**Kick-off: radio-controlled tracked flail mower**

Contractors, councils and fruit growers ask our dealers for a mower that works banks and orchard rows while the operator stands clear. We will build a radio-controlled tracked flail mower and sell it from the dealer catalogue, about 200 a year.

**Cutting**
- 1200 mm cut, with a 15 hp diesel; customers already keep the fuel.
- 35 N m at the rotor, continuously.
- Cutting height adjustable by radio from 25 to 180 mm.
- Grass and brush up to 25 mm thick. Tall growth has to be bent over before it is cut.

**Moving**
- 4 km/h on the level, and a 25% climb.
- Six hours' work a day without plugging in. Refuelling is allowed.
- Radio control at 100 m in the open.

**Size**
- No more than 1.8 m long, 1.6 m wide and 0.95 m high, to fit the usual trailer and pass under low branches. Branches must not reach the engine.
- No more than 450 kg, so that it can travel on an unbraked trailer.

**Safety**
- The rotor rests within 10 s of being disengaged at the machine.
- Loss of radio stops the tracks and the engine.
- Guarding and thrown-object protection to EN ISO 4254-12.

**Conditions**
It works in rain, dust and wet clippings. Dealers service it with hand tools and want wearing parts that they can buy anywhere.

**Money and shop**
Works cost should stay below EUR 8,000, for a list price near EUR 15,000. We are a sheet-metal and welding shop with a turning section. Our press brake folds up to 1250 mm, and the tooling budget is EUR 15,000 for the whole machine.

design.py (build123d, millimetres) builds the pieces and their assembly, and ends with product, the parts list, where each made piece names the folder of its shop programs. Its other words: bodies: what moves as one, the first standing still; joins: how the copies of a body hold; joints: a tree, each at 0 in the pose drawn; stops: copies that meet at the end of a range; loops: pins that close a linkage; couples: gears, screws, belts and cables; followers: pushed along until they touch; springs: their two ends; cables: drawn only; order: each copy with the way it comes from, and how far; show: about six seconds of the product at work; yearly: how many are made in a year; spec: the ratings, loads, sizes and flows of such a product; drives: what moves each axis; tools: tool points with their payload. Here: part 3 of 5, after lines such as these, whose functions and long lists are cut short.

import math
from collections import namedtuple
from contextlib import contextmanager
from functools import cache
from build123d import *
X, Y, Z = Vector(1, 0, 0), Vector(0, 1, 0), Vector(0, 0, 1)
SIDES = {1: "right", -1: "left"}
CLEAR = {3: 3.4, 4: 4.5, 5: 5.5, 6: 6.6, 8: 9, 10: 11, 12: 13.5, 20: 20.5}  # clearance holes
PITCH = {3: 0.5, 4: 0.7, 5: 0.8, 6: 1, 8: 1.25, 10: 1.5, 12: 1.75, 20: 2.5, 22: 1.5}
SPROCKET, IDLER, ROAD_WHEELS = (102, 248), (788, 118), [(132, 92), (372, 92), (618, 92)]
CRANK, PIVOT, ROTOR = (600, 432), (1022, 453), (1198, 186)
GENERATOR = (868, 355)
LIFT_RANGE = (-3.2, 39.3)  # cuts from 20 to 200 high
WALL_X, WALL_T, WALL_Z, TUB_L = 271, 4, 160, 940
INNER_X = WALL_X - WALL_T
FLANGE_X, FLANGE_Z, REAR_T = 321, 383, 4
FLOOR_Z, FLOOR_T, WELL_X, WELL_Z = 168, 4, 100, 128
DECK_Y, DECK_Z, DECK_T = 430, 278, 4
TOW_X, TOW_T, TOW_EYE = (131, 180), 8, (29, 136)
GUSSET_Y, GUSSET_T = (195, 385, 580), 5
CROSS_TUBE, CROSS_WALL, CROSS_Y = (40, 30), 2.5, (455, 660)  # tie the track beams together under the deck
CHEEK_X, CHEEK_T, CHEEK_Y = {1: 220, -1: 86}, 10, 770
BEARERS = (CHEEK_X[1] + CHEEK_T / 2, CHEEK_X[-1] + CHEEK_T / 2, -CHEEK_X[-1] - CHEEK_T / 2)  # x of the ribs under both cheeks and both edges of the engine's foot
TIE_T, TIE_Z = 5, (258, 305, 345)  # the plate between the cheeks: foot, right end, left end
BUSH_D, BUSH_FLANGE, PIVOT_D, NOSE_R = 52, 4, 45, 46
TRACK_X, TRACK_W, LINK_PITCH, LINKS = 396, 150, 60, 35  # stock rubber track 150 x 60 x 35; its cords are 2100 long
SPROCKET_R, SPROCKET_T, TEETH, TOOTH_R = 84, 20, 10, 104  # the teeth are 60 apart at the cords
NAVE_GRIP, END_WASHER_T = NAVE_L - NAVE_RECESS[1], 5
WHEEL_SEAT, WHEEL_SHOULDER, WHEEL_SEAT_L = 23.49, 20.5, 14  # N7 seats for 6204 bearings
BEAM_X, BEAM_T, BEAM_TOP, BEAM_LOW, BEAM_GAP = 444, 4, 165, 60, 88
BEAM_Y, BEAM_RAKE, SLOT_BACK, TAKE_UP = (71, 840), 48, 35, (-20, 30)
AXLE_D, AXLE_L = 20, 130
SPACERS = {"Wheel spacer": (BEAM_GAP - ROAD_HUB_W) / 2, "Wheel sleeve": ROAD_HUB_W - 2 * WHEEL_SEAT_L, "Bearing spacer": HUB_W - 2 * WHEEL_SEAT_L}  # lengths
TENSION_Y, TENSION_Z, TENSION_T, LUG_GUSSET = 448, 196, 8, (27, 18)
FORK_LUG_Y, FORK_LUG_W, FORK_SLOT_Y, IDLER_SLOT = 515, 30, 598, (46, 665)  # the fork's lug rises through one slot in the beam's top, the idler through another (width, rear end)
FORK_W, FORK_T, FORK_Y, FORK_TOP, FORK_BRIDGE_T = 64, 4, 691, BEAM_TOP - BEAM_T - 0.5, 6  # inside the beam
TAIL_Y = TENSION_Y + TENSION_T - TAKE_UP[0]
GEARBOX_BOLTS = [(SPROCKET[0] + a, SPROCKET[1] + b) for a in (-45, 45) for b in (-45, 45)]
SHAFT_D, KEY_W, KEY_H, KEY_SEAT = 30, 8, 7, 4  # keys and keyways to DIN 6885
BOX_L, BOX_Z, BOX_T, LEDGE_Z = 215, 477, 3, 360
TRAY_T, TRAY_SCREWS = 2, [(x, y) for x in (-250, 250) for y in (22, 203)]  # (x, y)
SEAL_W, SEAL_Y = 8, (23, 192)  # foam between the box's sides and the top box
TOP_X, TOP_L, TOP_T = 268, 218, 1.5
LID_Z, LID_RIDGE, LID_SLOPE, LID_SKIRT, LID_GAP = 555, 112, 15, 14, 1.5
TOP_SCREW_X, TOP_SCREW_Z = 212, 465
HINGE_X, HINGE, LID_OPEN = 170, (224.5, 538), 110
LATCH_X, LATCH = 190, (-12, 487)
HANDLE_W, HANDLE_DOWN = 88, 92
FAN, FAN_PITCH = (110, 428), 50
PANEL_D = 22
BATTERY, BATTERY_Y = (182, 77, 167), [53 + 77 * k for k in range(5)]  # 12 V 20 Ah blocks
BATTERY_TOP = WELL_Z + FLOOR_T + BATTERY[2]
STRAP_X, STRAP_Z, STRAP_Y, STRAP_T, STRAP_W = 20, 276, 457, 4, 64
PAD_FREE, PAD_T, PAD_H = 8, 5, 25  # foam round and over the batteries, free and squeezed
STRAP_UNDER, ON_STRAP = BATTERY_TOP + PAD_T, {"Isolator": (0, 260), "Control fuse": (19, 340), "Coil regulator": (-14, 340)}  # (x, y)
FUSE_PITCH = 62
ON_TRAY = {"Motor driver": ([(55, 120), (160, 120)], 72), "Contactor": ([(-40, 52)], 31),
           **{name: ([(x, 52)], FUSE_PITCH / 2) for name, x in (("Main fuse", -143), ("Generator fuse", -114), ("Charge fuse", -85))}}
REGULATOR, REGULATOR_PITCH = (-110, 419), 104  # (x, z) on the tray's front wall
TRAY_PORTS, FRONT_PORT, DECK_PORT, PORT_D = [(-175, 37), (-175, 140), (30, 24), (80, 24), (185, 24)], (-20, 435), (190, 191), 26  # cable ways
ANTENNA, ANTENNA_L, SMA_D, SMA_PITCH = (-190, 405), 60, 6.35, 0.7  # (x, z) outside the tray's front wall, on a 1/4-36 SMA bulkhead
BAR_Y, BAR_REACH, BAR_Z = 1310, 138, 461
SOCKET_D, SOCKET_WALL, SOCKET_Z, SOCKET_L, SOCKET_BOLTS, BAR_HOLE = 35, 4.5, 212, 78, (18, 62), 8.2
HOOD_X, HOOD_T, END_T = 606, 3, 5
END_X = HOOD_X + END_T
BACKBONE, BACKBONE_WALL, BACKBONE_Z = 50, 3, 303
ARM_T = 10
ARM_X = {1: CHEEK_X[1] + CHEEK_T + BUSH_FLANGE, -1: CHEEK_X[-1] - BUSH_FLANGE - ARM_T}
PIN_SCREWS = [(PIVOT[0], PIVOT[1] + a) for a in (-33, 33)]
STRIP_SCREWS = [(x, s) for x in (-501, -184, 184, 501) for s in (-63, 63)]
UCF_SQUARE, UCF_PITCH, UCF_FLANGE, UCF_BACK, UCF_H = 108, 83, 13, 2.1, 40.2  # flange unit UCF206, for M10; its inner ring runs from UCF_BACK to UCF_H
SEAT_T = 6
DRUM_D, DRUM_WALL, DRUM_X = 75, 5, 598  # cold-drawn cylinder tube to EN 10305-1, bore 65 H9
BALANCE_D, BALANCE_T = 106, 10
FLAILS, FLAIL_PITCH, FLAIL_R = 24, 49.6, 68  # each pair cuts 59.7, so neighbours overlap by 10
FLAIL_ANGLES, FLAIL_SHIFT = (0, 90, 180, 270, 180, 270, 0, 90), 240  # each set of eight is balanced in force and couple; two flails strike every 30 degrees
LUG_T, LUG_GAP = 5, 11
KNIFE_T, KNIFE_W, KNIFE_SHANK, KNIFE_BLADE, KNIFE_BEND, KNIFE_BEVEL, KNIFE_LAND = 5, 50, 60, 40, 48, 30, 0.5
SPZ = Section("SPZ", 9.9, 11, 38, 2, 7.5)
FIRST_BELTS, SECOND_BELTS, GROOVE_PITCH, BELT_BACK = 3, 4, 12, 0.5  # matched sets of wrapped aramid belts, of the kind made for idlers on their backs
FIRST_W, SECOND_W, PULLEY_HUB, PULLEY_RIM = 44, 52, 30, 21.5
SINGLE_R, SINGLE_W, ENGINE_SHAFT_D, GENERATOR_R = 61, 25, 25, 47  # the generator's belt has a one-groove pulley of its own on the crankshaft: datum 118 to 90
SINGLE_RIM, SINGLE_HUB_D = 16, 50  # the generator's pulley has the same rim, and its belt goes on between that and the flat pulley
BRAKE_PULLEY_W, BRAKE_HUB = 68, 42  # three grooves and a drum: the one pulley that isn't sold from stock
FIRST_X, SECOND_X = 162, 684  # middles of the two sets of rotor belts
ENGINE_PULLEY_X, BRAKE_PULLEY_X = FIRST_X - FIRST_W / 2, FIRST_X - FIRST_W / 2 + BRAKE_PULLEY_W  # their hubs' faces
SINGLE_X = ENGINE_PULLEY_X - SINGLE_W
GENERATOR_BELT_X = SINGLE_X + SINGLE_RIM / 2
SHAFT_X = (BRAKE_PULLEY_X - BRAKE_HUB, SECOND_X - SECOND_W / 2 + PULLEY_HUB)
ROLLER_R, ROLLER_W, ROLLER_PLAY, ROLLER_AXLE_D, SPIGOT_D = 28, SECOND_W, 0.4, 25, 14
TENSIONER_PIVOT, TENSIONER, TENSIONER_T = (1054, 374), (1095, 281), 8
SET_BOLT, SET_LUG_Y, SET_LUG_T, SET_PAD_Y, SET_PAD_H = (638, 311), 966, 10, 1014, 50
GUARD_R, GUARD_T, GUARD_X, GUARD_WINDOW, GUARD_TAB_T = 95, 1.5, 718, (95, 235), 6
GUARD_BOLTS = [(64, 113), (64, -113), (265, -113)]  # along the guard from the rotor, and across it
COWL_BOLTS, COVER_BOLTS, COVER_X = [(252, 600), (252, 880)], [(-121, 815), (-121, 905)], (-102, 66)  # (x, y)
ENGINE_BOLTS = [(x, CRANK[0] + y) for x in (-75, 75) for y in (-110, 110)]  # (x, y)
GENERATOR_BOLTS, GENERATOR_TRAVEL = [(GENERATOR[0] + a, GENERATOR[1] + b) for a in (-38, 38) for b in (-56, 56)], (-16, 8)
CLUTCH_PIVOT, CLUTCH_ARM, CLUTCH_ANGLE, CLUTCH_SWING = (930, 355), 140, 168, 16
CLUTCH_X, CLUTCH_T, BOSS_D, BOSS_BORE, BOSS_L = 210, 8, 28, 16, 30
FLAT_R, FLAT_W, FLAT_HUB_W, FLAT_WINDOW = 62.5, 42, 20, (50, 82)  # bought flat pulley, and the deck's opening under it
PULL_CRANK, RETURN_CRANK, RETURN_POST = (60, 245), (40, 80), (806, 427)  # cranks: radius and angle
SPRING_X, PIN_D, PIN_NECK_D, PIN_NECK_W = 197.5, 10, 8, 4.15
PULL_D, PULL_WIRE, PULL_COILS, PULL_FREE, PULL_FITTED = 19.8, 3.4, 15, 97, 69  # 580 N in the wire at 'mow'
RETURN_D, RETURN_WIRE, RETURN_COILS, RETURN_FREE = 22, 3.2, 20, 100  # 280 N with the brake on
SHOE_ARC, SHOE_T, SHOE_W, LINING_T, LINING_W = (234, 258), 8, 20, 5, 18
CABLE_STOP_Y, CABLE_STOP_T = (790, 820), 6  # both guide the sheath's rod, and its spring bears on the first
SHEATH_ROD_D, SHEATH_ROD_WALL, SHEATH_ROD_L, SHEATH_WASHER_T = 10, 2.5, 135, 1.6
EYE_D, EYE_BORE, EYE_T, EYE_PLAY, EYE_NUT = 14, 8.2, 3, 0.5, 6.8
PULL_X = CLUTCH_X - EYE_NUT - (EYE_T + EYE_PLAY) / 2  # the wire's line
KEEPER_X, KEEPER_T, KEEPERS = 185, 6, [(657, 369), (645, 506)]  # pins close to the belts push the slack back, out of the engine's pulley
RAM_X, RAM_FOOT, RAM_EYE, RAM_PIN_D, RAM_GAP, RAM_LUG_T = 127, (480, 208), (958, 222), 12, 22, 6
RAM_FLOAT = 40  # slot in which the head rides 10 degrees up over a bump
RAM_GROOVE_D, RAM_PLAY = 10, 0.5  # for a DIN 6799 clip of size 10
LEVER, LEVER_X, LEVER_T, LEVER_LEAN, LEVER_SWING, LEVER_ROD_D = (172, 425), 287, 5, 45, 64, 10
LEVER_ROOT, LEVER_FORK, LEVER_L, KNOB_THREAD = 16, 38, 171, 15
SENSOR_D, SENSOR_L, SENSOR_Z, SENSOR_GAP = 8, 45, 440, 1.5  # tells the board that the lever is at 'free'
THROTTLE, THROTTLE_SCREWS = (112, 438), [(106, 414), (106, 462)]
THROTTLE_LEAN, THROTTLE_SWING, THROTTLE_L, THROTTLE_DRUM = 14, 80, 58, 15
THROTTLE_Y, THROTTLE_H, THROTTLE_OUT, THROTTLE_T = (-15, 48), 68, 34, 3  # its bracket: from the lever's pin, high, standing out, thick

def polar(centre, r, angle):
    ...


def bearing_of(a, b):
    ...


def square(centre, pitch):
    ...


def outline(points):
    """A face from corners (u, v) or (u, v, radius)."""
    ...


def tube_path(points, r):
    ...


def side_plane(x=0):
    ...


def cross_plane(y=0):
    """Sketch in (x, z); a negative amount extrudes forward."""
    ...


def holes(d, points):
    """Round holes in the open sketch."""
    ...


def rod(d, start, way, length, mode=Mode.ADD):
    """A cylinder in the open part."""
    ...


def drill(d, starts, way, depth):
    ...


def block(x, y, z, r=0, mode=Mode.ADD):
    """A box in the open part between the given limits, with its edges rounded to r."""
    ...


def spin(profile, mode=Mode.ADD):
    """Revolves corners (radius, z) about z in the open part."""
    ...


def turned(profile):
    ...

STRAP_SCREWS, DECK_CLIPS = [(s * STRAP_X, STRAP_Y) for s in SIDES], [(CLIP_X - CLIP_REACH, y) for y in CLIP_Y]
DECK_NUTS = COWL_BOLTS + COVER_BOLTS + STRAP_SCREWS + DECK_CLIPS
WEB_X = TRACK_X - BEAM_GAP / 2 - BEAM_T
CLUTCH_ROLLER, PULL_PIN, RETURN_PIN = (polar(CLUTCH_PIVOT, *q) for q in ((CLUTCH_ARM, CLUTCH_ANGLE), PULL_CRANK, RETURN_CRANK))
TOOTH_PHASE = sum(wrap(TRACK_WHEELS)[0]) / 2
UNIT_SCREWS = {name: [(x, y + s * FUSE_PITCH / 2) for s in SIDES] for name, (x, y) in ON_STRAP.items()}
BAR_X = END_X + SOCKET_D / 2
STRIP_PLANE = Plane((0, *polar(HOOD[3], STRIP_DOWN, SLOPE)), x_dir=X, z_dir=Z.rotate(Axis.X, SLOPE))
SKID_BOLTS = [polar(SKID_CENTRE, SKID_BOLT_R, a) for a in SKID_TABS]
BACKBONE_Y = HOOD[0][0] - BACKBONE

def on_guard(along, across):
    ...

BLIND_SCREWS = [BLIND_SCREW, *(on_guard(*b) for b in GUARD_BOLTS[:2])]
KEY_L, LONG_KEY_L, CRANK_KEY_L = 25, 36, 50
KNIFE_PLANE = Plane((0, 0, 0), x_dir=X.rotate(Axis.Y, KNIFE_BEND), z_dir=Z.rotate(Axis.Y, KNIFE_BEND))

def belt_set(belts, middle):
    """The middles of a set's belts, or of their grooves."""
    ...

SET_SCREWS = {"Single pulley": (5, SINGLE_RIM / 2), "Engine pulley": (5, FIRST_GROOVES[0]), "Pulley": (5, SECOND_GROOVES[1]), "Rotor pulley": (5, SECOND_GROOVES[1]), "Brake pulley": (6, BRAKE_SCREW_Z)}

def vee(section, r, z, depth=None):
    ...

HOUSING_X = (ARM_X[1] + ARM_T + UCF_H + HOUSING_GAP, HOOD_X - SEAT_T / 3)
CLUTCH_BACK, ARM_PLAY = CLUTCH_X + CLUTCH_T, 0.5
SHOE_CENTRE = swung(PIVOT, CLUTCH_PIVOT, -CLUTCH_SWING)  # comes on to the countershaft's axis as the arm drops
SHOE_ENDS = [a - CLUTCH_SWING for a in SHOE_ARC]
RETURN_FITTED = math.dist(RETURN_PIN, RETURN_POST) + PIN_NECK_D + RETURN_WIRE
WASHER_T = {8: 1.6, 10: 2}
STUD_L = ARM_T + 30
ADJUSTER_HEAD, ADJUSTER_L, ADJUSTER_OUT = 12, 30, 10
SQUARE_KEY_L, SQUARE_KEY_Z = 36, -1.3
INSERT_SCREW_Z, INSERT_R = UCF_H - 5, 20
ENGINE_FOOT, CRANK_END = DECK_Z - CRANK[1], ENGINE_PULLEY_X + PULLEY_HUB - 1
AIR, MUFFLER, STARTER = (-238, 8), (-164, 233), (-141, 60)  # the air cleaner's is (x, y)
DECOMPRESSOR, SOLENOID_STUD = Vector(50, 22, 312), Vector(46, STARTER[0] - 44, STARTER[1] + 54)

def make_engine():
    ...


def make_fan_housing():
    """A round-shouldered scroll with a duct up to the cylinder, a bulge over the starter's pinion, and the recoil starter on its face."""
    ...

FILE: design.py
@cache
def make_recoil_grip():
    way = Vector(0, 1, 0.6).normalized()
    with BuildPart(Plane(Vector(-212, 80, 10) + way * 40, x_dir=X, z_dir=way)) as p:
        Cylinder(8, 20, align=(Align.CENTER, Align.CENTER, Align.MIN))
        with Locations((0, 0, 30)):
            Box(44, 30, 24)
        fillet(p.edges().filter_by(GeomType.LINE).sort_by(SortBy.LENGTH)[-12:], 6)
    return p.part


@cache
def make_air_cleaner():
    with BuildPart() as p:
        add(turned([(0, 124), (60, 124, 6), (61, 204), (65, 205), (65, 211), (62, 212), (62, 286, 8), (34, 288), (34, 306), (62, 306, 4), (63, 344), (67, 345), (67, 349), (46, 351), (38, 364, 6), (0, 364)]).moved(Pos(*AIR)))
        rod(52, (AIR[0], AIR[1], 247), X, -68 - AIR[0])
        for a in (110, 290):
            x, y = polar(AIR, 66, a)
            block((x - 6, x + 6), (y - 6, y + 6), (160, 215), 2)  # clips of the oil bath
            block((x - 5, x + 5), (y - 5, y + 5), (314, 348), 2)
        add(make_engine(), mode=Mode.SUBTRACT)
        add(make_fan_housing(), mode=Mode.SUBTRACT)
    return p.part


@cache
def make_muffler():
    y, z = MUFFLER
    with BuildPart() as p:
        revolve(Pos(0, y, z) * outline([(-158, 0), (-158, 40), (-154, 44), (-154, 58), (-144, 58), (-144, 66), (104, 66), (104, 58), (115, 58, 5), (115, 42), (118, 38), (118, 0)]), Axis((0, y, z), X))
        revolve(Pos(0, y, z) * outline([(116, 26), (119, 26), (119, 33), (116, 30)]), Axis((0, y, z), X), mode=Mode.SUBTRACT)  # the end cap's ring
        for a, row in ((95, (-125, -75, 25)), (131, (-125, -75, 25, 75)), (168, (-125, -75, -25, 25, 75)), (203, (-25, 25, 75))):
            drill(17, [(x, *polar(MUFFLER, 59, a)) for x in row], Vector(0, *polar((0, 0), 1, a)), 10)  # the heat shield's holes
        for x, a in ((-45, 184), (55, 184), (80, 88)):
            rod(12, (x, *polar(MUFFLER, 62, a)), Vector(0, *polar((0, 0), 1, a)), 10)
        rod(30, (-154, y, z), -X, 44)
        drill(26, [(-198, y, z)], X, 32)
        sweep(Face(Wire.make_circle(21, Plane((76, y + 40, z), z_dir=Y))), tube_path([(76, y + 40, z), (100, -25, z), (40, -10, z)], 26))
        extrude(side_plane(72) * outline([(-62, z - 32, 4), (-10, z - 48, 14), (44, z + 4, 14), (36, z + 22, 8), (-62, z + 26, 4)]), 10, dir=X)
        add(make_engine(), mode=Mode.SUBTRACT)
    return p.part


@cache
def make_fuel_tank():
    with BuildPart() as p:
        extrude(side_plane(-140) * outline([(104, 128), (190, 128), (204, 200), (204, 290), (100, 290), (100, 200)]), 240, dir=X)
        fillet(p.edges(), 14)
        extrude(cross_plane(118) * outline([(-145, 128, 18), (105, 128, 18), (105, 295, 18), (-145, 295, 18)]), 6, dir=Y)  # seam
        block((-125, 85), (96, 110), (212, 276), 6)  # the pressed step in its back
        rod(46, (-23, 160, 288), Z, 14)
        add(make_engine(), mode=Mode.SUBTRACT)
        add(make_fan_housing(), mode=Mode.SUBTRACT)
    return p.part


@cache
def make_fuel_cap():
    with BuildPart() as p:
        spin([(0, 0), (27, 0), (27, 16, 3), (0, 16)])
        with PolarLocations(29, 10):
            Cylinder(4, 40, mode=Mode.SUBTRACT)
    return p.part


@cache
def make_starter():
    y, z = STARTER
    with BuildPart() as p:
        revolve(Pos(0, y, z) * outline([(-95, 0), (-95, 38), (-70, 38), (-70, 35), (50, 35), (50, 37), (60, 37, 3), (62, 16), (68, 14), (68, 0)]), Axis((0, y, z), X))
        rod(46, (-70, y - 36, z + 54), X, 100)  # solenoid
        block((-90, -60), (y - 40, y + 70), (z - 10, z + 50), 5)
        rod(8, SOLENOID_STUD, -X, 16)
        for a in range(45, 360, 90):
            add(Pos(60, y, z) * Rot(a, 0, 0) * Solid.make_box(4, 18, 4, Plane((0, 14, -2))))  # ribs of the end cap
        for a in (0, 180):
            rod(8, (60, *polar(STARTER, 28, a)), X, 5)
        add(make_engine(), mode=Mode.SUBTRACT)
        add(make_fan_housing(), mode=Mode.SUBTRACT)
    return p.part


GENERATOR_GROOVE = GENERATOR_BELT_X - CHEEK_X[-1]


@cache
def make_generator():
    # Its flange is at z = 0
    with BuildPart() as p:
        spin([(0, 0), (68, 0), (68, -130), (55, -150), (0, -150)])
        with BuildSketch():
            RectangleRounded(100, 136, 12)
        extrude(amount=-16)
        rod(16, (-40, 0, -150), -Z, 12)
        spin([(0, 0), (10.05, 0), (10.05, -30), (40, -30), (40, -110), (0, -110)], Mode.SUBTRACT)
        drill(8, [(y - GENERATOR[0], z - GENERATOR[1], 0) for y, z in GENERATOR_BOLTS], -Z, 16)
    return p.part


@cache
def make_generator_rotor():
    z, r, w = GENERATOR_GROOVE, GENERATOR_R, SINGLE_RIM / 2
    return turned([(0, -109.95), (39.9, -109.95), (39.9, -30.05), (10, -30.05), (10, z - w), (r, z - w), *vee(SPZ, r, z), (r, z + w), (0, z + w)])


RAM_L, RAM_ANGLE = math.dist(RAM_FOOT, RAM_EYE), bearing_of(RAM_FOOT, RAM_EYE)


def ram_eye(y):
    rod(28, (1 - RAM_GAP / 2, y, 0), X, RAM_GAP - 2)
    drill(RAM_PIN_D + 0.1, [(-RAM_GAP, y, 0)], X, 2 * RAM_GAP)


@cache
def make_actuator():
    # Lies along y from its rear eye
    with BuildPart() as p:
        block((-28, 92), (26, 78), (-32, 32), 8)
        rod(20, (0, 0, 0), Y, 28)
        ram_eye(0)
        rod(50, (0, 78, 0), Y, 322)
        rod(58, (62, 78, 0), Y, 135)
        drill(26.1, [(0, 160, 0)], Y, 240)
    return p.part


@cache
def make_actuator_rod():
    neck = RAM_L - RAM_FLOAT - 22
    with BuildPart() as p:
        rod(26, (0, 180, 0), Y, neck - 180)
        rod(19, (0, neck, 0), Y, RAM_L - neck)
        ram_eye(RAM_L)
    return p.part


POLE_X = 72


@cache
def make_battery():
    l, w, h = BATTERY
    with BuildPart() as p:
        block((-l / 2, l / 2), (-w / 2, w / 2), (0, h), 3)
        for s in SIDES:
            rod(12, (s * POLE_X, 0, h), Z, 8)
    return p.part


BATTERY_ROW = BATTERY_Y[0] - BATTERY[1] / 2, BATTERY_Y[-1] + BATTERY[1] / 2


def pad(length):
    """Foam strip along y, drawn as it is squeezed."""
    with BuildPart() as p:
        block((0, PAD_T), (-length / 2, length / 2), (-PAD_H / 2, PAD_H / 2))
    return p.part


@cache
def make_battery_pad():
    return pad(BATTERY_ROW[1] - BATTERY_ROW[0] - 4)


@cache
def make_battery_end_pad():
    return pad(BATTERY[0] - 6)


@cache
def make_box_seal():
    with BuildPart() as p:
        block((0, SEAL_W), SEAL_Y, (0, TOP_T))
    return p.part


def ears(half, width):
    """The foot of an electric unit, in the open part."""
    block((-width / 2, width / 2), (-half - 7, half + 7), (0, 3))
    drill(CLEAR[4], [(0, s * half, 0) for s in SIDES], Z, 3)


@cache
def make_motor_driver():
    with BuildPart() as p:
        ears(ON_TRAY["Motor driver"][1], 90)
        block((-45, 45), (-62, 62), (3, 40))
        for k in range(9):
            block((10 * k - 41.5, 10 * k - 38.5), (-30, 62), (40, 54))
        block((-40, 40), (-58, -38), (40, 50), 1)  # terminals and signal socket
    return p.part


@cache
def make_contactor():
    with BuildPart() as p:
        ears(ON_TRAY["Contactor"][1], 36)
        rod(44, (0, 0, 3), Z, 52)
        for s in SIDES:
            rod(8, (s * 12, 0, 55), Z, 10)
    return p.part


@cache
def fuse_holder():
    with BuildPart() as p:
        ears(FUSE_PITCH / 2, 26)
        block((-13, 13), (-23, 23), (3, 28), 2)
        for s in SIDES:
            rod(6, (0, s * 15, 28), Z, 8)
    return p.part


@cache
def make_isolator():
    with BuildPart() as p:
        ears(FUSE_PITCH / 2, 48)
        block((-24, 24), (-24, 24), (3, 36), 3)
        rod(38, (0, 0, 36), Z, 6)
        block((-5, 5), (-19, 19), (40, 58), 3)
        for s in SIDES:
            rod(8, (24, s * 12, 22), X, 10)
    return p.part


@cache
def make_coil_regulator():
    with BuildPart() as p:
        ears(FUSE_PITCH / 2, 34)
        block((-17, 17), (-23, 23), (3, 16))
        for k in range(5):
            block((7.5 * k - 16, 7.5 * k - 14), (-23, 23), (16, 26))
    return p.part


@cache
def make_lever_sensor():
    """Its face is at z = 0."""
    with BuildPart() as p:
        rod(SENSOR_D, (0, 0, 0), Z, SENSOR_L)
    return p.part


@cache
def make_regulator():
    """Stands on the x-z plane, with its fins toward +y."""
    with BuildPart() as p:
        block((-60, 60), (0, 3), (-34, 34))
        block((-44, 44), (3, 20), (-34, 34))
        for k in range(9):
            block((10 * k - 41.5, 10 * k - 38.5), (20, 36), (-34, 34))
        drill(CLEAR[4], [(s * REGULATOR_PITCH / 2, 0, 0) for s in SIDES], Y, 3)
    return p.part


@cache
def make_receiver():
    with BuildPart() as p:
        block((-23, 23), (-13, 13), (0, 15), 1)
    return p.part


@cache
def make_antenna():
    """Its bulkhead jack passes the wall at z = 0; the stub stands along y."""
    with BuildPart() as p:
        rod(SMA_D, (0, 0, 0), -Z, 10)
        rod(10, (0, 0, 0), Z, 30)
        add(turned([(0, 0), (4.5, 0), (3.5, ANTENNA_L, 3), (0, ANTENNA_L)]).moved(along((0, 0, 24), Y)))
    return p.part


@cache
def make_antenna_nut():
    with BuildPart() as p:
        with BuildSketch():
            RegularPolygon(4, 6, major_radius=False)
            Circle(SMA_D / 2, mode=Mode.SUBTRACT)
        extrude(amount=2)
    return p.part


@cache
def make_fan():
    with BuildPart() as p:
        with BuildSketch():
            RectangleRounded(60, 60, 4)
            Circle(28, mode=Mode.SUBTRACT)
            Circle(13)
            with PolarLocations(20, 7):
                Rectangle(19, 4, rotation=25)
            holes(4.3, square((0, 0), FAN_PITCH))
        extrude(amount=25)
    return p.part


@cache
def make_fan_guard():
    with BuildPart() as p:
        with BuildSketch():
            for r in (27, 20, 13, 6):
                Circle(r + 0.9)
                Circle(r - 0.9, mode=Mode.SUBTRACT)
            for a in (45, 135):
                Rectangle(FAN_PITCH * math.sqrt(2), 1.8, rotation=a)
            with Locations(*square((0, 0), FAN_PITCH)):
                Circle(4)
            holes(CLEAR[4], square((0, 0), FAN_PITCH))
        extrude(amount=1.8)
    return p.part


def fitting(head):
    """A fitting for a 22 mm panel hole, with the panel's face at z = 0."""
    spin([(0, -40), (9, -40), (9, -14), (PANEL_D / 2, -14), (PANEL_D / 2, 0), *head])


@cache
def make_stop_button():
    with BuildPart() as p:
        fitting([(15, 0), (15, 10), (9, 10), (9, 16), (20, 17), (20, 28, 6), (0, 30)])
    return p.part


@cache
def make_charging_socket():
    with BuildPart() as p:
        fitting([(15, 0), (15, 13, 3), (0, 13)])
        block((-17, 17), (-17, 17), (0, 4), 1.5)
    return p.part


@cache
def make_engine_switch():
    with BuildPart() as p:
        fitting([(19, 0), (18, 20, 7), (0, 20)])
    return p.part


@cache
def make_power_switch():
    with BuildPart() as p:
        fitting([(19, 0), (19, 12, 3), (0, 12)])
        block((-16, 16), (-4, 4), (10, 24), 2)
    return p.part


# The lid's hinges and latches are drawn about their pins, along x.
@cache
def make_hinge():
    wall = TOP_L - HINGE[0]
    with BuildPart() as p:
        block((-25, 25), (wall, -2.5), (-22, -4.5))
        for x in (-25, 10.2):
            rod(7, (x, 0, 0), X, 14.8)
            block((x, x + 14.8), (-3.3, -1), (-6, 0))
        rod(3, (-25, 0, 0), X, 50)
    return p.part


@cache
def make_hinge_leaf():
    """Its lug meets the fixed leaf when the lid is open."""
    skirt = TOP_L + LID_GAP + TOP_T - HINGE[0]
    with BuildPart() as p:
        block((-25, 25), (skirt, skirt + 1.5), (4.5, 14))
        block((-10, 10), (skirt, 0), (0, 6))
        rod(7, (-10, 0, 0), X, 20)
        add(Rot(LID_OPEN - 90, 0, 0) * Solid.make_box(20, 9, 5, Plane((-10, 0, -2.5))))
        drill(3.1, [(-10, 0, 0)], X, 20)
    return p.part


KEEPER_Z = 518 - LATCH[1]


@cache
def make_latch():
    with BuildPart() as p:
        block((-10, 10), (-LATCH[0] - 1.5, -LATCH[0]), (-4, 18))
        for s in SIDES:
            block((s * 10, s * 8.2), (-4, -LATCH[0]), (-4, 4))
        rod(3, (-10, 0, 0), X, 20)
    return p.part


@cache
def make_latch_lever():
    with BuildPart() as p:
        block((-8, 8), (-3.5, 3.5), (-3.5, 20), 1.5)
        for s in SIDES:
            rod(3, (s * 6.5, 1.5, 16), Z, KEEPER_Z - 14.5)
        rod(3, (-8, 1.5, KEEPER_Z + 1.5), X, 16)
        drill(3.1, [(-8, 0, 0)], X, 16)
    return p.part


@cache
def make_latch_keeper():
    skirt = -LATCH[0] - LID_GAP - TOP_T
    with BuildPart() as p:
        block((-9, 9), (skirt - 1.5, skirt), (KEEPER_Z - 6, KEEPER_Z + 3))
        block((-4.5, 4.5), (0, skirt), (KEEPER_Z - 2.5, KEEPER_Z))
    return p.part


@cache
def make_lid_handle():
    x = HANDLE_W / 2
    with BuildPart() as p:
        sweep(Face(Wire.make_circle(3.5, Plane((-x, 0, 0)))), tube_path([(-x, 0, 0), (-x, 0, 28), (x, 0, 28), (x, 0, 0)], 12))
        drill(4, [(s * x, 0, 0) for s in SIDES], Z, 10)
    return p.part


@cache
def make_lever_knob():
    with BuildPart() as p:
        spin([(0, 0), (7.5, 0), (14, 54, 5), (0, 54)])
        drill(LEVER_ROD_D, [(0, 0, 0)], Z, KNOB_THREAD + 3)
    return p.part


THROTTLE_WIRE_X, THROTTLE_FERRULE, THROTTLE_FINGER = 13, (24, 32), -80


@cache
def make_throttle():
    """Drawn about its lever's pin, from the face that it is screwed to: two feet, and a waisted bridge over the wire's drum."""
    (rear, front), h, out, t = THROTTLE_Y, THROTTLE_H / 2, THROTTLE_OUT, THROTTLE_T
    bosses = [(y - THROTTLE[0], z - THROTTLE[1]) for y, z in THROTTLE_SCREWS]
    with BuildPart() as p:
        extrude(Pos(0, 0, -h) * outline([(0, rear), (t, rear), (out, 7, 4), (out, 32, 6), (t, front), (0, front)]), 2 * h, dir=Z)
        fillet([e for e in p.edges() if abs(e.center().Z) > h - 0.1 and e.center().X > t], 2)
        extrude(Pos(0, 0, t - h) * outline([(t, rear), (out - t, rear), (out - t, 30, 3), (t, front - 3.5)]), 2 * (h - t), dir=Z, mode=Mode.SUBTRACT)
        with BuildSketch(Plane.YZ):
            with Locations((front, 0)):
                RectangleRounded(2 * (front - THROTTLE_FERRULE[1] + 1), h + 2, 8)
        extrude(amount=out, mode=Mode.SUBTRACT)
        drill(72, [(out - t, -18, 0)], X, t)
        for q in bosses:
            rod(10, (t, *q), X, 5)
        block((t, 18), (THROTTLE_FERRULE[0], THROTTLE_FERRULE[1] - 1), (THROTTLE_DRUM - 5, THROTTLE_DRUM + 5))  # holds the sheath
        rod(6, (t, *polar((0, 0), 20, THROTTLE_FINGER + THROTTLE_SWING + math.degrees(math.asin(5 / 20)))), X, 6)  # the stop at full speed
        rod(8, (t, 0, 0), X, out + 1 - t)
        with BuildSketch(side_plane(out + 1)):
            RegularPolygon(5, 6, major_radius=False)  # the nut that sets the friction
        extrude(amount=4)
        drill(5, [(0, *q) for q in bosses], X, 7.5)
    return p.part


@cache
def make_throttle_lever():
    """A domed hub with the wire's groove, and a flat, tapered lever."""
    foot, top, groove = THROTTLE_T + 0.05, THROTTLE_OUT + 0.95, THROTTLE_WIRE_X
    with BuildPart() as p:
        revolve(outline([(foot, 0), (foot, 16.5), (groove - 2, 16.5), (groove, THROTTLE_DRUM - 1), (groove + 2, 16.5), (top - 4, 16.5, 4), (top, 8), (top, 0)]), Axis.X)
        extrude(side_plane(20) * Rot(0, 0, THROTTLE_LEAN) * outline([(-4, 0), (4, 0), (5.5, THROTTLE_L, 4), (-5.5, THROTTLE_L, 4)]), 10, dir=X)
        extrude(side_plane(foot) * Rot(0, 0, THROTTLE_FINGER) * outline([(0, -2), (22, -2), (22, 2), (0, 2)]), 4, dir=X)
        drill(8.1, [(0, 0, 0)], X, top)
    return p.part


# ---- Where each copy stands, what holds it, and the order in which it goes in
# Every screw without a lock nut or jam nut goes in with medium threadlocker, which isn't listed as a join
PLACES, BODIES, JOINS, JOINTS, STEPS = {}, {"frame": []}, [], [], [[]]
HERE = Location()


def put(piece, at=HERE, body="frame", **joins):
    """Sets down the next copy of a piece, and gives its name."""
    PLACES.setdefault(piece, []).append(at)
    name = f"{piece}-{len(PLACES[piece])}"
    BODIES.setdefault(body, []).append(name)
    JOINS.extend([name, other, kind] for kind, others in joins.items() for other in others)
    return name


def step(copies, *moves):
    """One step of assembly; the moves lead from the place outward."""
    way = {"path": [list(m) for m in moves]} if len(moves) > 1 else {"from": list(moves[0].normalized()), "travel": moves[0].length} if moves else {}
    STEPS[-1].append({"put": list(copies), **way})


def fit(piece, at, *moves, body="frame", **joins):
    name = put(piece, at, body, **joins)
    step([name], *moves)
    return name


def wind(piece, at, body="frame"):
    name = put(piece, at, body)
    STEPS[-1].append({"put": [name], "in_place": "wound"})
    return name


@contextmanager
def group(name, *moves):
    """What is put inside is built aside, and then goes in as one."""
    STEPS.append([])
    yield
    steps = STEPS.pop()
    STEPS[-1].append({"group": name, "steps": steps})
    step(["@" + name], *moves)


def hinge(name, on, at, **more):
    JOINTS.append({"name": name, "type": "hinge", "on": on, "moves": name, "at": list(at), "axis": [1, 0, 0], **more})
    return name


def along(point, way):
    return Plane(point, z_dir=way).location


def on_x(x, centre, s=1, turn=0):
    """A round piece on an axis along x, pointing to side s, with its own x at the angle turn."""
    return Plane((x, *centre), x_dir=Y.rotate(Axis.X, turn), z_dir=X * s).location


def outboard(s, x, t):
    """A plate t thick whose inner face is x from the middle, on side s."""
    return Pos(x if s > 0 else -x - t, 0, 0)


def screws(piece, points, way, body="frame", beyond=None):
    """Their heads bear at the points and look along way. Where room is short they go in one by one, and beyond gives the rest of each one's way."""
    names, out = [put(piece, along(p, way), body) for p in points], way * (float(piece.rpartition("x")[2]) + 2)
    if beyond:
        for name, p in zip(names, points):
            step([name], out, *beyond(Vector(p)))
    else:
        step(names, out)
    return names


def nuts(piece, points, way, body="frame", travel=20):
    names = [put(piece, along(p, way), body) for p in points]
    step(names, way * travel)
    return names


def bolted(d, length, points, way, grip, body="frame", beyond=None):
    names = screws(f"Bolt M{d}x{length}", points, way, body, beyond)
    nuts(f"Lock nut M{d}", [Vector(p) - way * grip for p in points], -way, body, length - grip + 2)
    return names


def washers(d, points, way, body="frame", travel=10, beyond=None):
    """Gives the points on their outer faces."""
    if beyond:
        for p in points:
            fit(f"Washer M{d}", along(p, way), way * travel, *beyond(Vector(p)), body=body)
    else:
        step([put(f"Washer M{d}", along(p, way), body) for p in points], way * travel)
    return [Vector(p) + way * WASHER_T[d] for p in points]


def stud_nuts(d, points, way, body="head", travel=20):
    nuts(f"Lock nut M{d}", washers(d, points, way, body, travel), way, body, travel)


def clinch(d, points, way, sheet, body="frame"):
    step([put(f"Clinch nut M{d}", along(p, way), body, press=[sheet]) for p in points], way * 20)


def studs(d, length, points, way, on, body="head"):
    names = [put(f"Weld stud M{d}x{length}", along(p, -way), body, weld=[on]) for p in points]
    step(names, way * 20)
    return names


def adjuster(point, way, t):
    """Two nuts clamp it in a plate t thick; the sheath comes from way."""
    at = Vector(point)
    fit("Nut M6", along(at, way), way * 20)
    fit("Cable adjuster", along(at + way * ADJUSTER_OUT, way), way * (ADJUSTER_L + 2))
    fit("Nut M6", along(at - way * t, -way), -way * (ADJUSTER_L - ADJUSTER_OUT - t + 1))


def round_and_up(centre):
    """For screws(): sideways clear of a hub, and out at the top."""
    return lambda p: [Y * math.copysign(20, p.Y - centre[0]), Z * 250]


def bearings(kind, carrier, wheel_body, shaft_body, at, way):
    outer, inner = put(f"Outer ring {kind}", at, wheel_body, press=[carrier]), put(f"Inner ring {kind}", at, shaft_body)
    step([outer, inner], way * 30)


# Tub: one MIG weldment
floor = fit("Floor", HERE)
for y in (REAR_T, BATTERY_ROW[0] - FLOOR_T, BATTERY_ROW[1] + PAD_T):
    well_end = fit("Well end", Pos(0, y, 0) * Rot(0, 0, 90), Z * 60, weld=[floor])
for s in SIDES:
    for x in TOW_X:
        fit("Tow lug", Pos(s * x - TOW_T / 2, 0, 0), -Z * 70, weld=[floor])
with group("deck", Y * 60):
    deck = fit("Deck", HERE, weld=[floor])
    clinch(6, [(*q, DECK_Z - DECK_T) for q in DECK_NUTS], -Z, deck)
ribs = [fit("Deck rib", Pos(x - DECK_T / 2, 0, 0), -Z * 160, weld=[deck]) for x in BEARERS]
for x in (RAM_X - RAM_GAP / 2 - RAM_LUG_T, RAM_X + RAM_GAP / 2):
    fit("Anchor lug", Pos(x, 0, 0), -Z * 160, weld=[deck])
cheeks = {s: fit(f"Cheek {side}", Pos(CHEEK_X[s], 0, 0), Z * 60, weld=[deck]) for s, side in SIDES.items()}
fit("Cheek tie", Pos(0, TUB_L + TIE_T, 0) * Rot(0, 0, -90), Y * 60, weld=[deck, *cheeks.values()])
fit("Spring post", on_x(CHEEK_X[1] + CHEEK_T, RETURN_POST, -1), X * 50, weld=[cheeks[1]])
for y in CABLE_STOP_Y:
    fit("Cable stop", Pos(PULL_X, y, DECK_Z) * Rot(0, 0, 90), Z * 60, weld=[deck])
fit("Keeper post", Pos(KEEPER_X, 0, 0), Z * 60, weld=[deck])
walls = {s: fit(f"Side wall {side}", HERE, X * 80 * s, weld=[floor, deck]) for s, side in SIDES.items()}
front_walls = {s: fit(f"Front wall {side}", HERE, X * 80 * s, weld=[deck, walls[s]]) for s, side in SIDES.items()}
with group("rear plate", -Y * 60):
    rear_plate = fit("Rear plate", HERE, weld=[floor, *walls.values()])
    clinch(5, [(s * TOP_SCREW_X, REAR_T, TOP_SCREW_Z) for s in SIDES], Y, rear_plate)
beams, webs, fixed_lugs = {}, [], {}
for s, side in SIDES.items():
    with group(f"{side} box side", Z * 140):
        box_wall = fit(f"Box side {side}", HERE, weld=[walls[s], rear_plate])
        clinch(6, [(x, y, LEDGE_Z - BOX_T) for x, y in TRAY_SCREWS if x * s > 0], -Z, box_wall)
    with group(f"{side} beam", X * 120 * s):
        beams[s] = fit(f"Track beam {side}", HERE)
        webs.append(fit("Beam web", outboard(s, WEB_X, BEAM_T), -Z * 120, weld=[beams[s]]))
        fixed_lugs[s] = fit("Tension lug", Pos(s * TRACK_X, TENSION_Y, BEAM_TOP) * Rot(0, 0, 90), Z * 60, weld=[beams[s]])
    JOINS += [[beams[s], walls[s], "weld"], [beams[s], front_walls[s], "weld"]]
    for y in GUSSET_Y:
        fit("Beam gusset", Pos(s * WALL_X, y + s * GUSSET_T / 2, BEAM_TOP) * Rot(0, 0, -90 * s), Vector(200 * s, 0, 60), weld=[beams[s], walls[s]])
for y in CROSS_Y:
    fit("Cross tube", Pos(0, y, WALL_Z - CROSS_TUBE[1] / 2), -Z * 120, weld=[*webs, *walls.values(), *ribs])
for s in SIDES:
    fit("Pivot bush", on_x(CHEEK_X[s] + CHEEK_T * (s > 0), PIVOT, -s, 90), X * 30 * s, press=[cheeks[s]])
    fit("Grease nipple", Pos(CHEEK_X[s] + CHEEK_T / 2, PIVOT[0], PIVOT[1] + NOSE_R), Z * 20)


# Track units
def running_wheel(name, piece, sleeve, s, centre, shaft_body, way):
    """The wheel, and a spacer on each side of it."""
    x, hub = s * TRACK_X, SPACERS[sleeve] / 2 + WHEEL_SEAT_L
    hinge(name, shaft_body, (x, *centre))
    with group(name, way * 180):
        copy = fit(piece, on_x(x, centre), body=name)
        bearings("6204", copy, name, shaft_body, on_x(x + hub, centre, -1), X)
        fit(sleeve, on_x(x - SPACERS[sleeve] / 2, centre), -X * 70, body=shaft_body)
        bearings("6204", copy, name, shaft_body, on_x(x - hub, centre), -X)
        for a in SIDES:
            fit("Wheel spacer", on_x(x + a * hub, centre, a), X * 20 * a, body=shaft_body)
    return copy


def axle(s, centre, body="frame"):
    screws(f"Axle bolt M{AXLE_D}x{AXLE_L}", [(s * BEAM_X, *centre)], X * s, body)
    nuts(f"Lock nut M{AXLE_D}", [(s * WEB_X, *centre)], -X * s, body, 36)


COUPLES, DRIVES, STOPS, FOLLOWERS, tracks = [], [], [], [], {}

for s, side in SIDES.items():
    x, wheels = s * TRACK_X, {}
    slider = f"{side} take-up"  # it slides once the axle's nut is eased, and goes forward as the track wears
    JOINTS.append({"name": slider, "type": "slide", "on": "frame", "moves": slider, "at": [x, *IDLER], "axis": [0, 1, 0], "range": list(TAKE_UP)})
    with group(f"{side} fork", -Z * 200):
        tail = fit("Fork tail", Pos(x, (TAIL_Y + FORK_Y) / 2, FORK_TOP - CROSS_TUBE[1] / 2) * Rot(0, 0, 90), body=slider)
        bridge = fit("Fork bridge", Pos(x, FORK_Y, FORK_TOP) * Rot(0, 0, 90), Y * 40, body=slider, weld=[tail])
        for a in (-FORK_W / 2, FORK_W / 2 - FORK_T):
            fit("Fork cheek", Pos(x + a, 0, 0), Y * 40, body=slider, weld=[bridge])
        fork_lug = fit("Fork lug", Pos(x, FORK_LUG_Y, FORK_TOP) * Rot(0, 0, 90), Z * 40, body=slider, weld=[tail])  # welded on its two faces, which leaves its edges clear of the slot
        toe = fit("Lug gusset", Pos(x - GUSSET_T / 2, FORK_LUG_Y + TENSION_T, FORK_TOP), Z * 60, body=slider, weld=[tail, fork_lug])
    for k, centre in enumerate(ROAD_WHEELS, 1):
        name = f"{side} wheel {k}"
        wheels[name] = running_wheel(name, "Road wheel", "Wheel sleeve", s, centre, "frame", -Z)
        axle(s, centre)
    wheels[f"{side} idler"] = running_wheel(f"{side} idler", "Idler wheel", "Bearing spacer", s, IDLER, slider, Y)
    step([put("Bearing spacer", on_x(x + a * FORK_W / 2, IDLER, a), slider) for a in SIDES], Y * 100)
    axle(s, IDLER, slider)
    setter = f"{side} tension nuts"
    JOINTS.append({"name": setter, "type": "screw", "on": "frame", "moves": setter, "at": [x, FORK_LUG_Y, TENSION_Z], "axis": [0, 1, 0], "pitch": PITCH[12], "range": [360 * a / PITCH[12] for a in TAKE_UP]})
    _, set_nut = pair = [put("Nut M12", along((x, y, TENSION_Z), way), body) for y, way, body in ((TENSION_Y + TENSION_T, Y, "frame"), (FORK_LUG_Y, -Y, setter))]
    step(pair, Z * 40)
    screws("Bolt M12x150", [(x, TENSION_Y, TENSION_Z)], -Y)
    nuts("Nut M12", [(x, FORK_LUG_Y + TENSION_T, TENSION_Z)], Y, setter, 80)
    FOLLOWERS.append({"joint": slider, "between": [fork_lug, set_nut], "toward": -1})  # the track's pull keeps the lug on the nut

    drive = hinge(f"{side} track", "frame", (x, *SPROCKET))
    seat, radial = on_x(s * (TRACK_X - SPROCKET_T / 2), SPROCKET, s, TOOTH_PHASE), Y.rotate(Axis.X, TOOTH_PHASE)
    with group(f"{side} sprocket", Z * 260):
        with_teeth = fit("Sprocket", seat, body=drive)
        fit("Sprocket hub", seat, X * 40 * s, body=drive, weld=[with_teeth])
    with group(f"{side} motor", -X * 195 * s, Z * 400):
        motor, shaft = put("Track motor", on_x(s * INNER_X, SPROCKET, s)), put("Track motor shaft", on_x(s * INNER_X, SPROCKET, s, TOOTH_PHASE), drive)
        step([motor, shaft])
        fit("Square key", seat * Pos(SHAFT_D / 2 - KEY_SEAT, 0, SQUARE_KEY_Z), radial * 20, body=drive)
    screws("Bolt M10x20", [(s * WALL_X, *q) for q in GEARBOX_BOLTS], X * s)
    fit("Thick washer M12", seat * Pos(0, 0, NAVE_GRIP), X * 20 * s, body=drive)
    screws("Bolt M12x25", [(s * (TRACK_X - SPROCKET_T / 2 + NAVE_GRIP + END_WASHER_T), *SPROCKET)], X * s, drive)
    tracks[s] = wind("Track", on_x(x, (0, 0)))
    STOPS += [{"joint": slider, "at": a, "between": pair} for a, pair in zip(TAKE_UP, ([tail, fixed_lugs[s]], [toe, beams[s]]))]
    COUPLES += [{"follows": name, "drive": drive, "between": [copy, with_teeth], "belt": tracks[s]} for name, copy in wheels.items()]
    DRIVES.append({"joint": drive, "by": [motor, shaft], "rated": 65, "peak": 156, "speed": 833, "brake": True})  # 2.7 N m through 27:1 at 90%; 5 km/h at 3750 rpm

# Batteries
fit("Deck grommet", along((DECK_PORT[0], DECK_Y + DECK_T, DECK_PORT[1]), -Y), -Y * 15, Z * 200, snap=[deck])
PAD_Y, PAD_Z = sum(BATTERY_ROW) / 2, FLOOR_Z - FLOOR_T - PAD_H / 2
for s in SIDES:
    fit("Battery pad", outboard(s, BATTERY[0] / 2, PAD_T) * Pos(0, PAD_Y, PAD_Z), -X * 10 * s, Z * 360, glue=[floor])
fit("Battery end pad", Pos(0, BATTERY_ROW[1], PAD_Z) * Rot(0, 0, 90), -Y * 10, Z * 360, glue=[well_end])
for y in BATTERY_Y:
    fit("Battery", Pos(0, y, WELL_Z + FLOOR_T), Z * 360)
with group("strap", Z * 240):
    strap = fit("Battery strap", HERE)
    clinch(6, [(s * STRAP_X, REAR_T + STRAP_T, STRAP_Z) for s in SIDES], Y, strap)
    fit("Battery pad", Pos(0, PAD_Y, BATTERY_TOP) * Rot(0, -90, 0), -Z * 60, glue=[strap])
    for name, q in ON_STRAP.items():
        fit(name, Pos(*q, STRAP_UNDER + STRAP_T), Z * 20)
        screws("Cap screw M4x8", [(*q, STRAP_UNDER + STRAP_T + 3) for q in UNIT_SCREWS[name]], Z)
screws("Button screw M6x12", [(s * STRAP_X, 0, STRAP_Z) for s in SIDES], -Y)
screws("Button screw M6x12", [(*q, DECK_Z + STRAP_T) for q in STRAP_SCREWS], Z)


# Generator, clutch and engine
def sink_key(length, at, d, body):
    """The key lies uppermost."""
    fit(f"Key 8x7x{length}", at * Pos(d / 2 - KEY_SEAT, 0, 0), Z * 15, body=body)


def set_pulley(piece, at, body, d, *moves):
    copy, (screw_d, screw_z) = fit(piece, at, *moves, body=body), SET_SCREWS[piece]
    fit(f"Set screw M{screw_d}x25", at * Pos(d / 2 - KEY_SEAT + KEY_H + 25, 0, screw_z) * Rot(0, 90, 0), Z * 65, body=body)
    return copy


def keyed_pulley(piece, at, body, d, hub, *moves):
    sink_key(KEY_L if hub == PULLEY_HUB else LONG_KEY_L, at * Pos(0, 0, hub / 2), d, body)
    return set_pulley(piece, at, body, d, *moves)


SHEATH_SEAT = Vector(PULL_X, CABLE_STOP_Y[0] - PULL_FITTED, PULL_PIN[1])
SPRINGS = [{"copy": fit("Clutch spring", along(SHEATH_SEAT, Y), -Y * 5, Z * 250), "from": ["sheath rod", list(SHEATH_SEAT)], "to": ["frame", list(SHEATH_SEAT + Y * PULL_FITTED)]}]
with group("sheath rod", -Y * (SHEATH_ROD_L + 2), Z * 250):
    fit("Sheath rod", along(SHEATH_SEAT, Y), body="sheath rod")
    fit("Large washer M6", along(SHEATH_SEAT, -Y), -Y * 10, body="sheath rod")
    fit("Nut M6", along(SHEATH_SEAT - Y * SHEATH_WASHER_T, -Y), -Y * 10, body="sheath rod")
    fit("Cable adjuster", along(SHEATH_SEAT - Y * (SHEATH_WASHER_T + ADJUSTER_OUT), -Y), -Y * (ADJUSTER_L + 2), body="sheath rod")
hinge("clutch arm", "frame", (CLUTCH_BACK - BOSS_L / 2, *CLUTCH_PIVOT), range=[0, CLUTCH_SWING])
hinge("clutch roller", "clutch arm", (FIRST_X, *CLUTCH_ROLLER))
with group("clutch", -X * 30, Z * 260):
    arm = fit("Clutch arm", Pos(CLUTCH_X, 0, 0), body="clutch arm")
    for piece, q in (("Clutch boss", CLUTCH_PIVOT), ("Clutch axle", CLUTCH_ROLLER), ("Spring pin", RETURN_PIN)):
        fit(piece, on_x(CLUTCH_BACK, q, -1), -X * 20, body="clutch arm", weld=[arm])
    shoe_at = on_x(CLUTCH_X - SHOE_W, SHOE_CENTRE, 1, SHOE_ENDS[0])
    lining = fit("Brake lining", shoe_at, -X * 30, body="clutch arm", glue=[fit("Brake shoe", shoe_at, -X * 20, body="clutch arm", weld=[arm])])
    step([put("Flat pulley", on_x(FIRST_X, CLUTCH_ROLLER), "clutch roller"), put("Flat pulley hub", on_x(FIRST_X, CLUTCH_ROLLER), "clutch arm")], -X * 50)
    screws("Bolt M12x45", [(FIRST_X - FLAT_HUB_W / 2, *CLUTCH_ROLLER)], -X, "clutch arm")
    nuts("Nut M8", [(CLUTCH_X, *PULL_PIN)], -X, "clutch arm")
    fit("Cable eye", on_x(PULL_X - EYE_T / 2, PULL_PIN), -X * 20, body="clutch arm")
    screws("Bolt M8x16", [(CLUTCH_X - EYE_NUT - EYE_T - EYE_PLAY, *PULL_PIN)], -X, "clutch arm")
    fit("Clutch bush", on_x(CHEEK_X[1], CLUTCH_PIVOT, -1), X * 40)
fit("Large washer M10", on_x(CLUTCH_BACK - BOSS_L - ARM_PLAY, CLUTCH_PIVOT, -1), -X * 10)
screws("Bolt M10x45", [(CLUTCH_BACK - BOSS_L - ARM_PLAY - 2.5, *CLUTCH_PIVOT)], -X)
pull = (Vector(0, *RETURN_POST) - Vector(0, *RETURN_PIN)).normalized()
crown = Vector(SPRING_X, *RETURN_PIN) - pull * (PIN_NECK_D + RETURN_WIRE) / 2
return_spring = fit("Return spring", Plane(crown, x_dir=pull.cross(X), z_dir=pull).location, Vector(0, 40, 200))
SPRINGS.append({"copy": return_spring, "from": ["clutch arm", list(crown)], "to": ["frame", list(crown + pull * RETURN_FITTED)]})

hinge("generator", "frame", (CHEEK_X[-1], *GENERATOR))
generator_rotor = put("Generator rotor", on_x(CHEEK_X[-1], GENERATOR), "generator")
step([put("Generator", on_x(CHEEK_X[-1], GENERATOR)), generator_rotor], -X * 70, Z * 260)
screws("Bolt M8x25", washers(8, [(CHEEK_X[-1] + CHEEK_T, *q) for q in GENERATOR_BOLTS], X), X, beyond=round_and_up(GENERATOR))
with group("generator cover", Z * 200):
    cover_end = fit("Generator cover end", Pos(COVER_X[0], 0, 0))
    fit("Generator cover", Pos(COVER_X[0] + GUARD_T, 0, 0), X * 40, weld=[cover_end])
screws("Bolt M6x10", [(*q, DECK_Z + GUARD_T) for q in COVER_BOLTS], Z)

step([put("Cable clip", Pos(*q, DECK_Z)) for q in DECK_CLIPS], Z * 120)
screws("Cap screw M6x10", [(*q, DECK_Z + 2) for q in DECK_CLIPS], Z)

hinge("engine", "frame", (0, *CRANK))
engine, *_ = unit = [put(piece, Pos(0, *CRANK))
                     for piece in ("Engine", "Fan housing", "Recoil grip", "Air cleaner", "Muffler", "Fuel tank", "Starter", "Decompression knob", "Dipstick", "Terminal boot")]
crankshaft = put("Crankshaft", on_x(0, CRANK, 1, 90), "engine")
step([*unit, put("Fuel cap", Pos(-23, CRANK[0] + 160, CRANK[1] + 302)), crankshaft], Z * 400)
screws("Bolt M10x25", washers(10, [(*q, DECK_Z - DECK_T) for q in ENGINE_BOLTS], -Z), -Z)
sink_key(CRANK_KEY_L, on_x((SINGLE_X + CRANK_END) / 2, CRANK, 1, 90), ENGINE_SHAFT_D, "engine")
single_pulley, engine_pulley = (set_pulley(piece, on_x(x, CRANK, 1, 90), "engine", ENGINE_SHAFT_D, X * (CRANK_END + 4 - x), -Y * 32, Z * 100, X * 200)
                                for piece, x in (("Single pulley", SINGLE_X), ("Engine pulley", ENGINE_PULLEY_X)))
fit("Thick washer M12", on_x(ENGINE_PULLEY_X + PULLEY_HUB, CRANK), X * 60, body="engine")
screws("Bolt M12x25", [(ENGINE_PULLEY_X + PULLEY_HUB + END_WASHER_T, *CRANK)], X, "engine")
COUPLES.append({"follows": "generator", "drive": "engine", "between": [generator_rotor, single_pulley], "belt": wind("Generator belt", on_x(GENERATOR_BELT_X, (0, 0)))})
DRIVES.append({"joint": "engine", "by": [engine, crankshaft], "rated": 23.8, "peak": 27, "speed": 21600, "brake": False})


# Lift actuator
def ram_pin(centre, body, *beyond):
    at = on_x(RAM_X + RAM_GAP / 2 + RAM_LUG_T, centre, -1, 90)
    fit("Ram pin", at, X * 44, *beyond, body=body)
    fit("E clip", at * Pos(0, 0, RAM_GAP + 2 * RAM_LUG_T + RAM_PLAY + 0.05), -Z * 25, body=body)


RAM_AT, RAM_WAY = Pos(RAM_X, *RAM_FOOT) * Rot(RAM_ANGLE, 0, 0), Y.rotate(Axis.X, RAM_ANGLE)


def stroke(lift):
    return round(math.dist(RAM_FOOT, polar(PIVOT, math.dist(PIVOT, RAM_EYE), bearing_of(PIVOT, RAM_EYE) + lift)) - RAM_L, 1)


hinge("head", "frame", (RAM_X, *PIVOT), range=list(LIFT_RANGE))
hinge("actuator", "frame", (RAM_X, *RAM_FOOT), range=[-5, 5])
JOINTS.append({"name": "lift", "type": "slide", "on": "actuator", "moves": "lift", "at": [RAM_X, *RAM_EYE], "axis": list(RAM_WAY), "range": [stroke(a) for a in LIFT_RANGE]})
ram = [put("Actuator", RAM_AT, "actuator"), put("Actuator rod", RAM_AT, "lift")]
step(ram, Y * 560)
ram_pin(RAM_FOOT, "frame", Y * 10, -Z * 160)
DRIVES.append({"joint": "lift", "by": ram, "rated": 6000, "peak": 7000, "speed": 5, "brake": True})  # its screw locks itself


# Head
def flange_unit(x, centre, s, shaft_body, *moves):
    housing = put("Flange unit", on_x(x, centre, s, 0 if s > 0 else 180), "head")
    step([housing, put("Flange insert", on_x(x, centre, s, 90), shaft_body)], *moves)
    return housing


def lock_insert(x, centre, s, body):
    fit("Set screw M6x6", along((x + s * INSERT_SCREW_Z, centre[0], centre[1] + SHAFT_D / 2 + 6), Z), Z * 15, body=body)


hinge("rotor", "head", (0, *ROTOR))
with group("head", Y * 300):
    hood = fit("Hood", HERE, body="head")
    clinch(6, [STRIP_PLANE.from_local_coords((*q, -HOOD_T)) for q in STRIP_SCREWS], -STRIP_PLANE.z_dir, hood, "head")
    backbone = fit("Backbone", Pos(0, BACKBONE_Y + BACKBONE / 2, BACKBONE_Z - BACKBONE / 2), -Y * 60, body="head", weld=[hood])
    lift_arms = [fit(f"Lift arm {side}", Pos(ARM_X[s], 0, 0), Z * 120, body="head", weld=[hood, backbone]) for s, side in SIDES.items()]
    fit("Arm box", Pos(ARM_X[-1] + ARM_T, 0, 0), Z * 220, body="head", weld=[hood, backbone, *lift_arms])
    for s in SIDES:
        fit("Hood gusset", outboard(s, INNER_X - 12, END_T), Z * 120, body="head", weld=[hood, backbone])
    for x in (RAM_X - RAM_GAP / 2 - RAM_LUG_T, RAM_X + RAM_GAP / 2):
        fit("Ram lug", Pos(x, 0, 0), -Z * 130, body="head", weld=[backbone])
    ends = {s: fit(f"End plate {side}", outboard(s, HOOD_X, END_T), X * 40 * s, body="head", weld=[hood, backbone]) for s, side in SIDES.items()}
    for s in SIDES:
        socket = fit("Bar socket", Pos(s * BAR_X, BAR_Y, SOCKET_Z), X * 40 * s, body="head", weld=[ends[s]])
        step([put("Weld nut M8", along((s * BAR_X, BAR_Y + SOCKET_D / 2, SOCKET_Z + z), Y), "head", weld=[socket]) for z in SOCKET_BOLTS], Y * 20)
        studs(10, 35, [(s * END_X, *q) for q in square(ROTOR, UCF_PITCH)], X * s, ends[s])
        studs(8, 20, [(s * END_X, *q) for q in SKID_BOLTS + [on_guard(*b) for b in GUARD_BOLTS if s > 0]], X * s, ends[s])
    fit("Set lug", Pos(END_X, SET_LUG_Y + SET_LUG_T, SET_BOLT[1]) * Rot(0, 0, -90), X * 40, body="head", weld=[ends[1]])

    screws("Button screw M6x6", [(-END_X, *q) for q in BLIND_SCREWS], -X, "head")

    # The stubs are welded in last, into the straightened tube, and the rotor is balanced with its knives on; straightening and balancing aren't listed
    with group("rotor", -Z * 360):
        drum = fit("Rotor tube", on_x(-DRUM_X, ROTOR), body="rotor")
        for s in SIDES:
            fit("Balance ring", on_x(s * (FLAILS / 2 - 1) * FLAIL_PITCH - BALANCE_T / 2, ROTOR), X * 80 * s, body="rotor", weld=[drum])
        stations = [((k - (FLAILS - 1) / 2) * FLAIL_PITCH, (FLAIL_ANGLES[k % 8] + k // 8 * FLAIL_SHIFT) % 360) for k in range(FLAILS)]
        for x, angle in stations:
            lugs = [put("Knife lug", Pos(x + a, *ROTOR) * Rot(angle, 0, 0), "rotor", weld=[drum]) for a in (-LUG_GAP / 2 - LUG_T, LUG_GAP / 2)]
            step(lugs, Y.rotate(Axis.X, angle) * 60)
        for s, side in SIDES.items():
            fit(f"Rotor stub {side}", on_x(s * DRUM_X, ROTOR, s, 90), X * 40 * s, body="rotor", weld=[drum])
        for k, (x, angle) in enumerate(stations, 1):
            pin, radial, out = polar(ROTOR, FLAIL_R, angle), Y.rotate(Axis.X, angle), 1 if x > 0 else -1
            with group(f"flail {k}", radial * 120):
                fit("Knife bush", on_x(x - LUG_GAP / 2, pin), body="rotor")
                for s in SIDES:
                    seat = Plane(Vector(x + s * 0.1, *pin) + radial * KNIFE_SHANK, x_dir=radial, z_dir=X * s)
                    fit("Knife", seat.location * KNIFE_PLANE.location.inverse(), X * 20 * s, body=hinge(f"{SIDES[s]} knife {k}", "rotor", (x + s * KNIFE_T / 2, *pin), slack=True))
            bolted(10, 35, [(x - out * (LUG_GAP / 2 + LUG_T), *pin)], -X * out, LUG_GAP + 2 * LUG_T, "rotor")
    for s, side in SIDES.items():
        with group(f"{side} bearing plate", X * 110 * s):
            seat = fit("Bearing plate", outboard(s, END_X, SEAT_T) * Pos(0, *ROTOR), body="head")
            fit("Wrap ring", on_x(s * END_X, ROTOR, -s), -X * 20 * s, body="head", weld=[seat])
        housing = flange_unit(s * (END_X + SEAT_T), ROTOR, s, "rotor", X * 90 * s)
        stud_nuts(10, [(s * (END_X + SEAT_T + UCF_FLANGE), *q) for q in square(ROTOR, UCF_PITCH)], X * s)
        lock_insert(s * (END_X + SEAT_T), ROTOR, s, "rotor")
    fit("Bearing cap", on_x(-END_X - SEAT_T, ROTOR, -1), -X * 30, body="head", snap=[housing])
fit("Pivot sleeve", on_x(ARM_X[1] + ARM_T, PIVOT, -1), X * 40, body="head")
fit("Pivot pin", on_x(ARM_X[-1], PIVOT), -X * 30, Z * 200, body="head")
screws("Bolt M8x16", [(ARM_X[-1] - 6, *q) for q in PIN_SCREWS], -X, "head")
ram_pin(RAM_EYE, "head")

# Countershaft and belts
hinge("countershaft", "head", (FIRST_X, *PIVOT))
step([put("Stud M10x30", on_x(ARM_X[1] + STUD_L, q), "head") for q in square(PIVOT, UCF_PITCH)], X * 20)
flange_unit(ARM_X[1] + ARM_T, PIVOT, 1, "countershaft", X * 34, Z * 200)
stud_nuts(10, [(ARM_X[1] + ARM_T + UCF_FLANGE, *q) for q in square(PIVOT, UCF_PITCH)], X)
with group("shaft housing", Z * 150):
    housing_flange = fit("Housing flange", on_x(HOOD_X - SEAT_T, PIVOT), body="head")
    fit("Shaft housing", on_x(HOUSING_X[0], PIVOT), -X * 20, body="head", weld=[housing_flange])
fit("Countershaft", on_x(SHAFT_X[0], PIVOT, 1, 90), X * 540, body="countershaft")
flange_unit(END_X, PIVOT, 1, "countershaft", X * 90)
bolted(10, 40, washers(10, [(END_X + UCF_FLANGE, *q) for q in square(PIVOT, UCF_PITCH)], X, "head"), X, WASHER_T[10] + UCF_FLANGE + END_T + SEAT_T, "head")
for x in (ARM_X[1] + ARM_T, END_X):
    lock_insert(x, PIVOT, 1, "countershaft")
first = keyed_pulley("Brake pulley", on_x(BRAKE_PULLEY_X, PIVOT, -1, 90), "countershaft", SHAFT_D, BRAKE_HUB, -X * (BRAKE_HUB + 1), Z * 200)
first_belts = [wind("First belt", on_x(x, (0, 0))) for x in belt_set(FIRST_BELTS, FIRST_X)]
COUPLES.append({"follows": "countershaft", "drive": "engine", "between": [first, engine_pulley], "belt": first_belts[0]})
screws("Bolt M6x50", [(KEEPER_X + KEEPER_T, *q) for q in KEEPERS], X)
ROLLER_X = SECOND_X - ROLLER_W / 2
hinge("tensioner roller", "head", (SECOND_X, *TENSIONER))
with group("tensioner", X * 120):
    arm = fit("Tensioner arm", Pos(END_X, 0, 0), body="head")
    roller_axle = fit("Tensioner axle", on_x(END_X + TENSIONER_T, TENSIONER), X * 20, body="head", weld=[arm])
    with group("tensioner roller", X * 55):
        roller = fit("Belt roller", on_x(ROLLER_X, TENSIONER), body="tensioner roller")
        bearings("6005", roller, "tensioner roller", "head", on_x(ROLLER_X, TENSIONER), -X)
        bearings("6005", roller, "tensioner roller", "head", on_x(ROLLER_X + ROLLER_W, TENSIONER, -1), X)
    fit("Circlip", on_x(ROLLER_X + ROLLER_W + ROLLER_PLAY + 0.05, TENSIONER), X * 10, body="head", snap=[roller_axle])
bolted(10, 30, [(END_X + TENSIONER_T, *TENSIONER_PIVOT)], X, TENSIONER_T + END_T, "head")
fit("Nut M10", along((SET_BOLT[0], SET_LUG_Y, SET_BOLT[1]), -Y), -Y * 20, body="head")
screws("Bolt M10x100", [(SET_BOLT[0], SET_PAD_Y - 100, SET_BOLT[1])], -Y, "head")
upper, lower = (keyed_pulley(piece, on_x(SECOND_X - SECOND_W / 2, centre, 1, 90), body, SHAFT_D, PULLEY_HUB, X * 50)
                for piece, centre, body in (("Pulley", PIVOT, "countershaft"), ("Rotor pulley", ROTOR, "rotor")))
second_belts = [wind("Second belt", on_x(x, (0, 0)), "head") for x in belt_set(SECOND_BELTS, SECOND_X)]
COUPLES.append({"follows": "rotor", "drive": "countershaft", "between": [lower, upper], "belt": second_belts[0]})
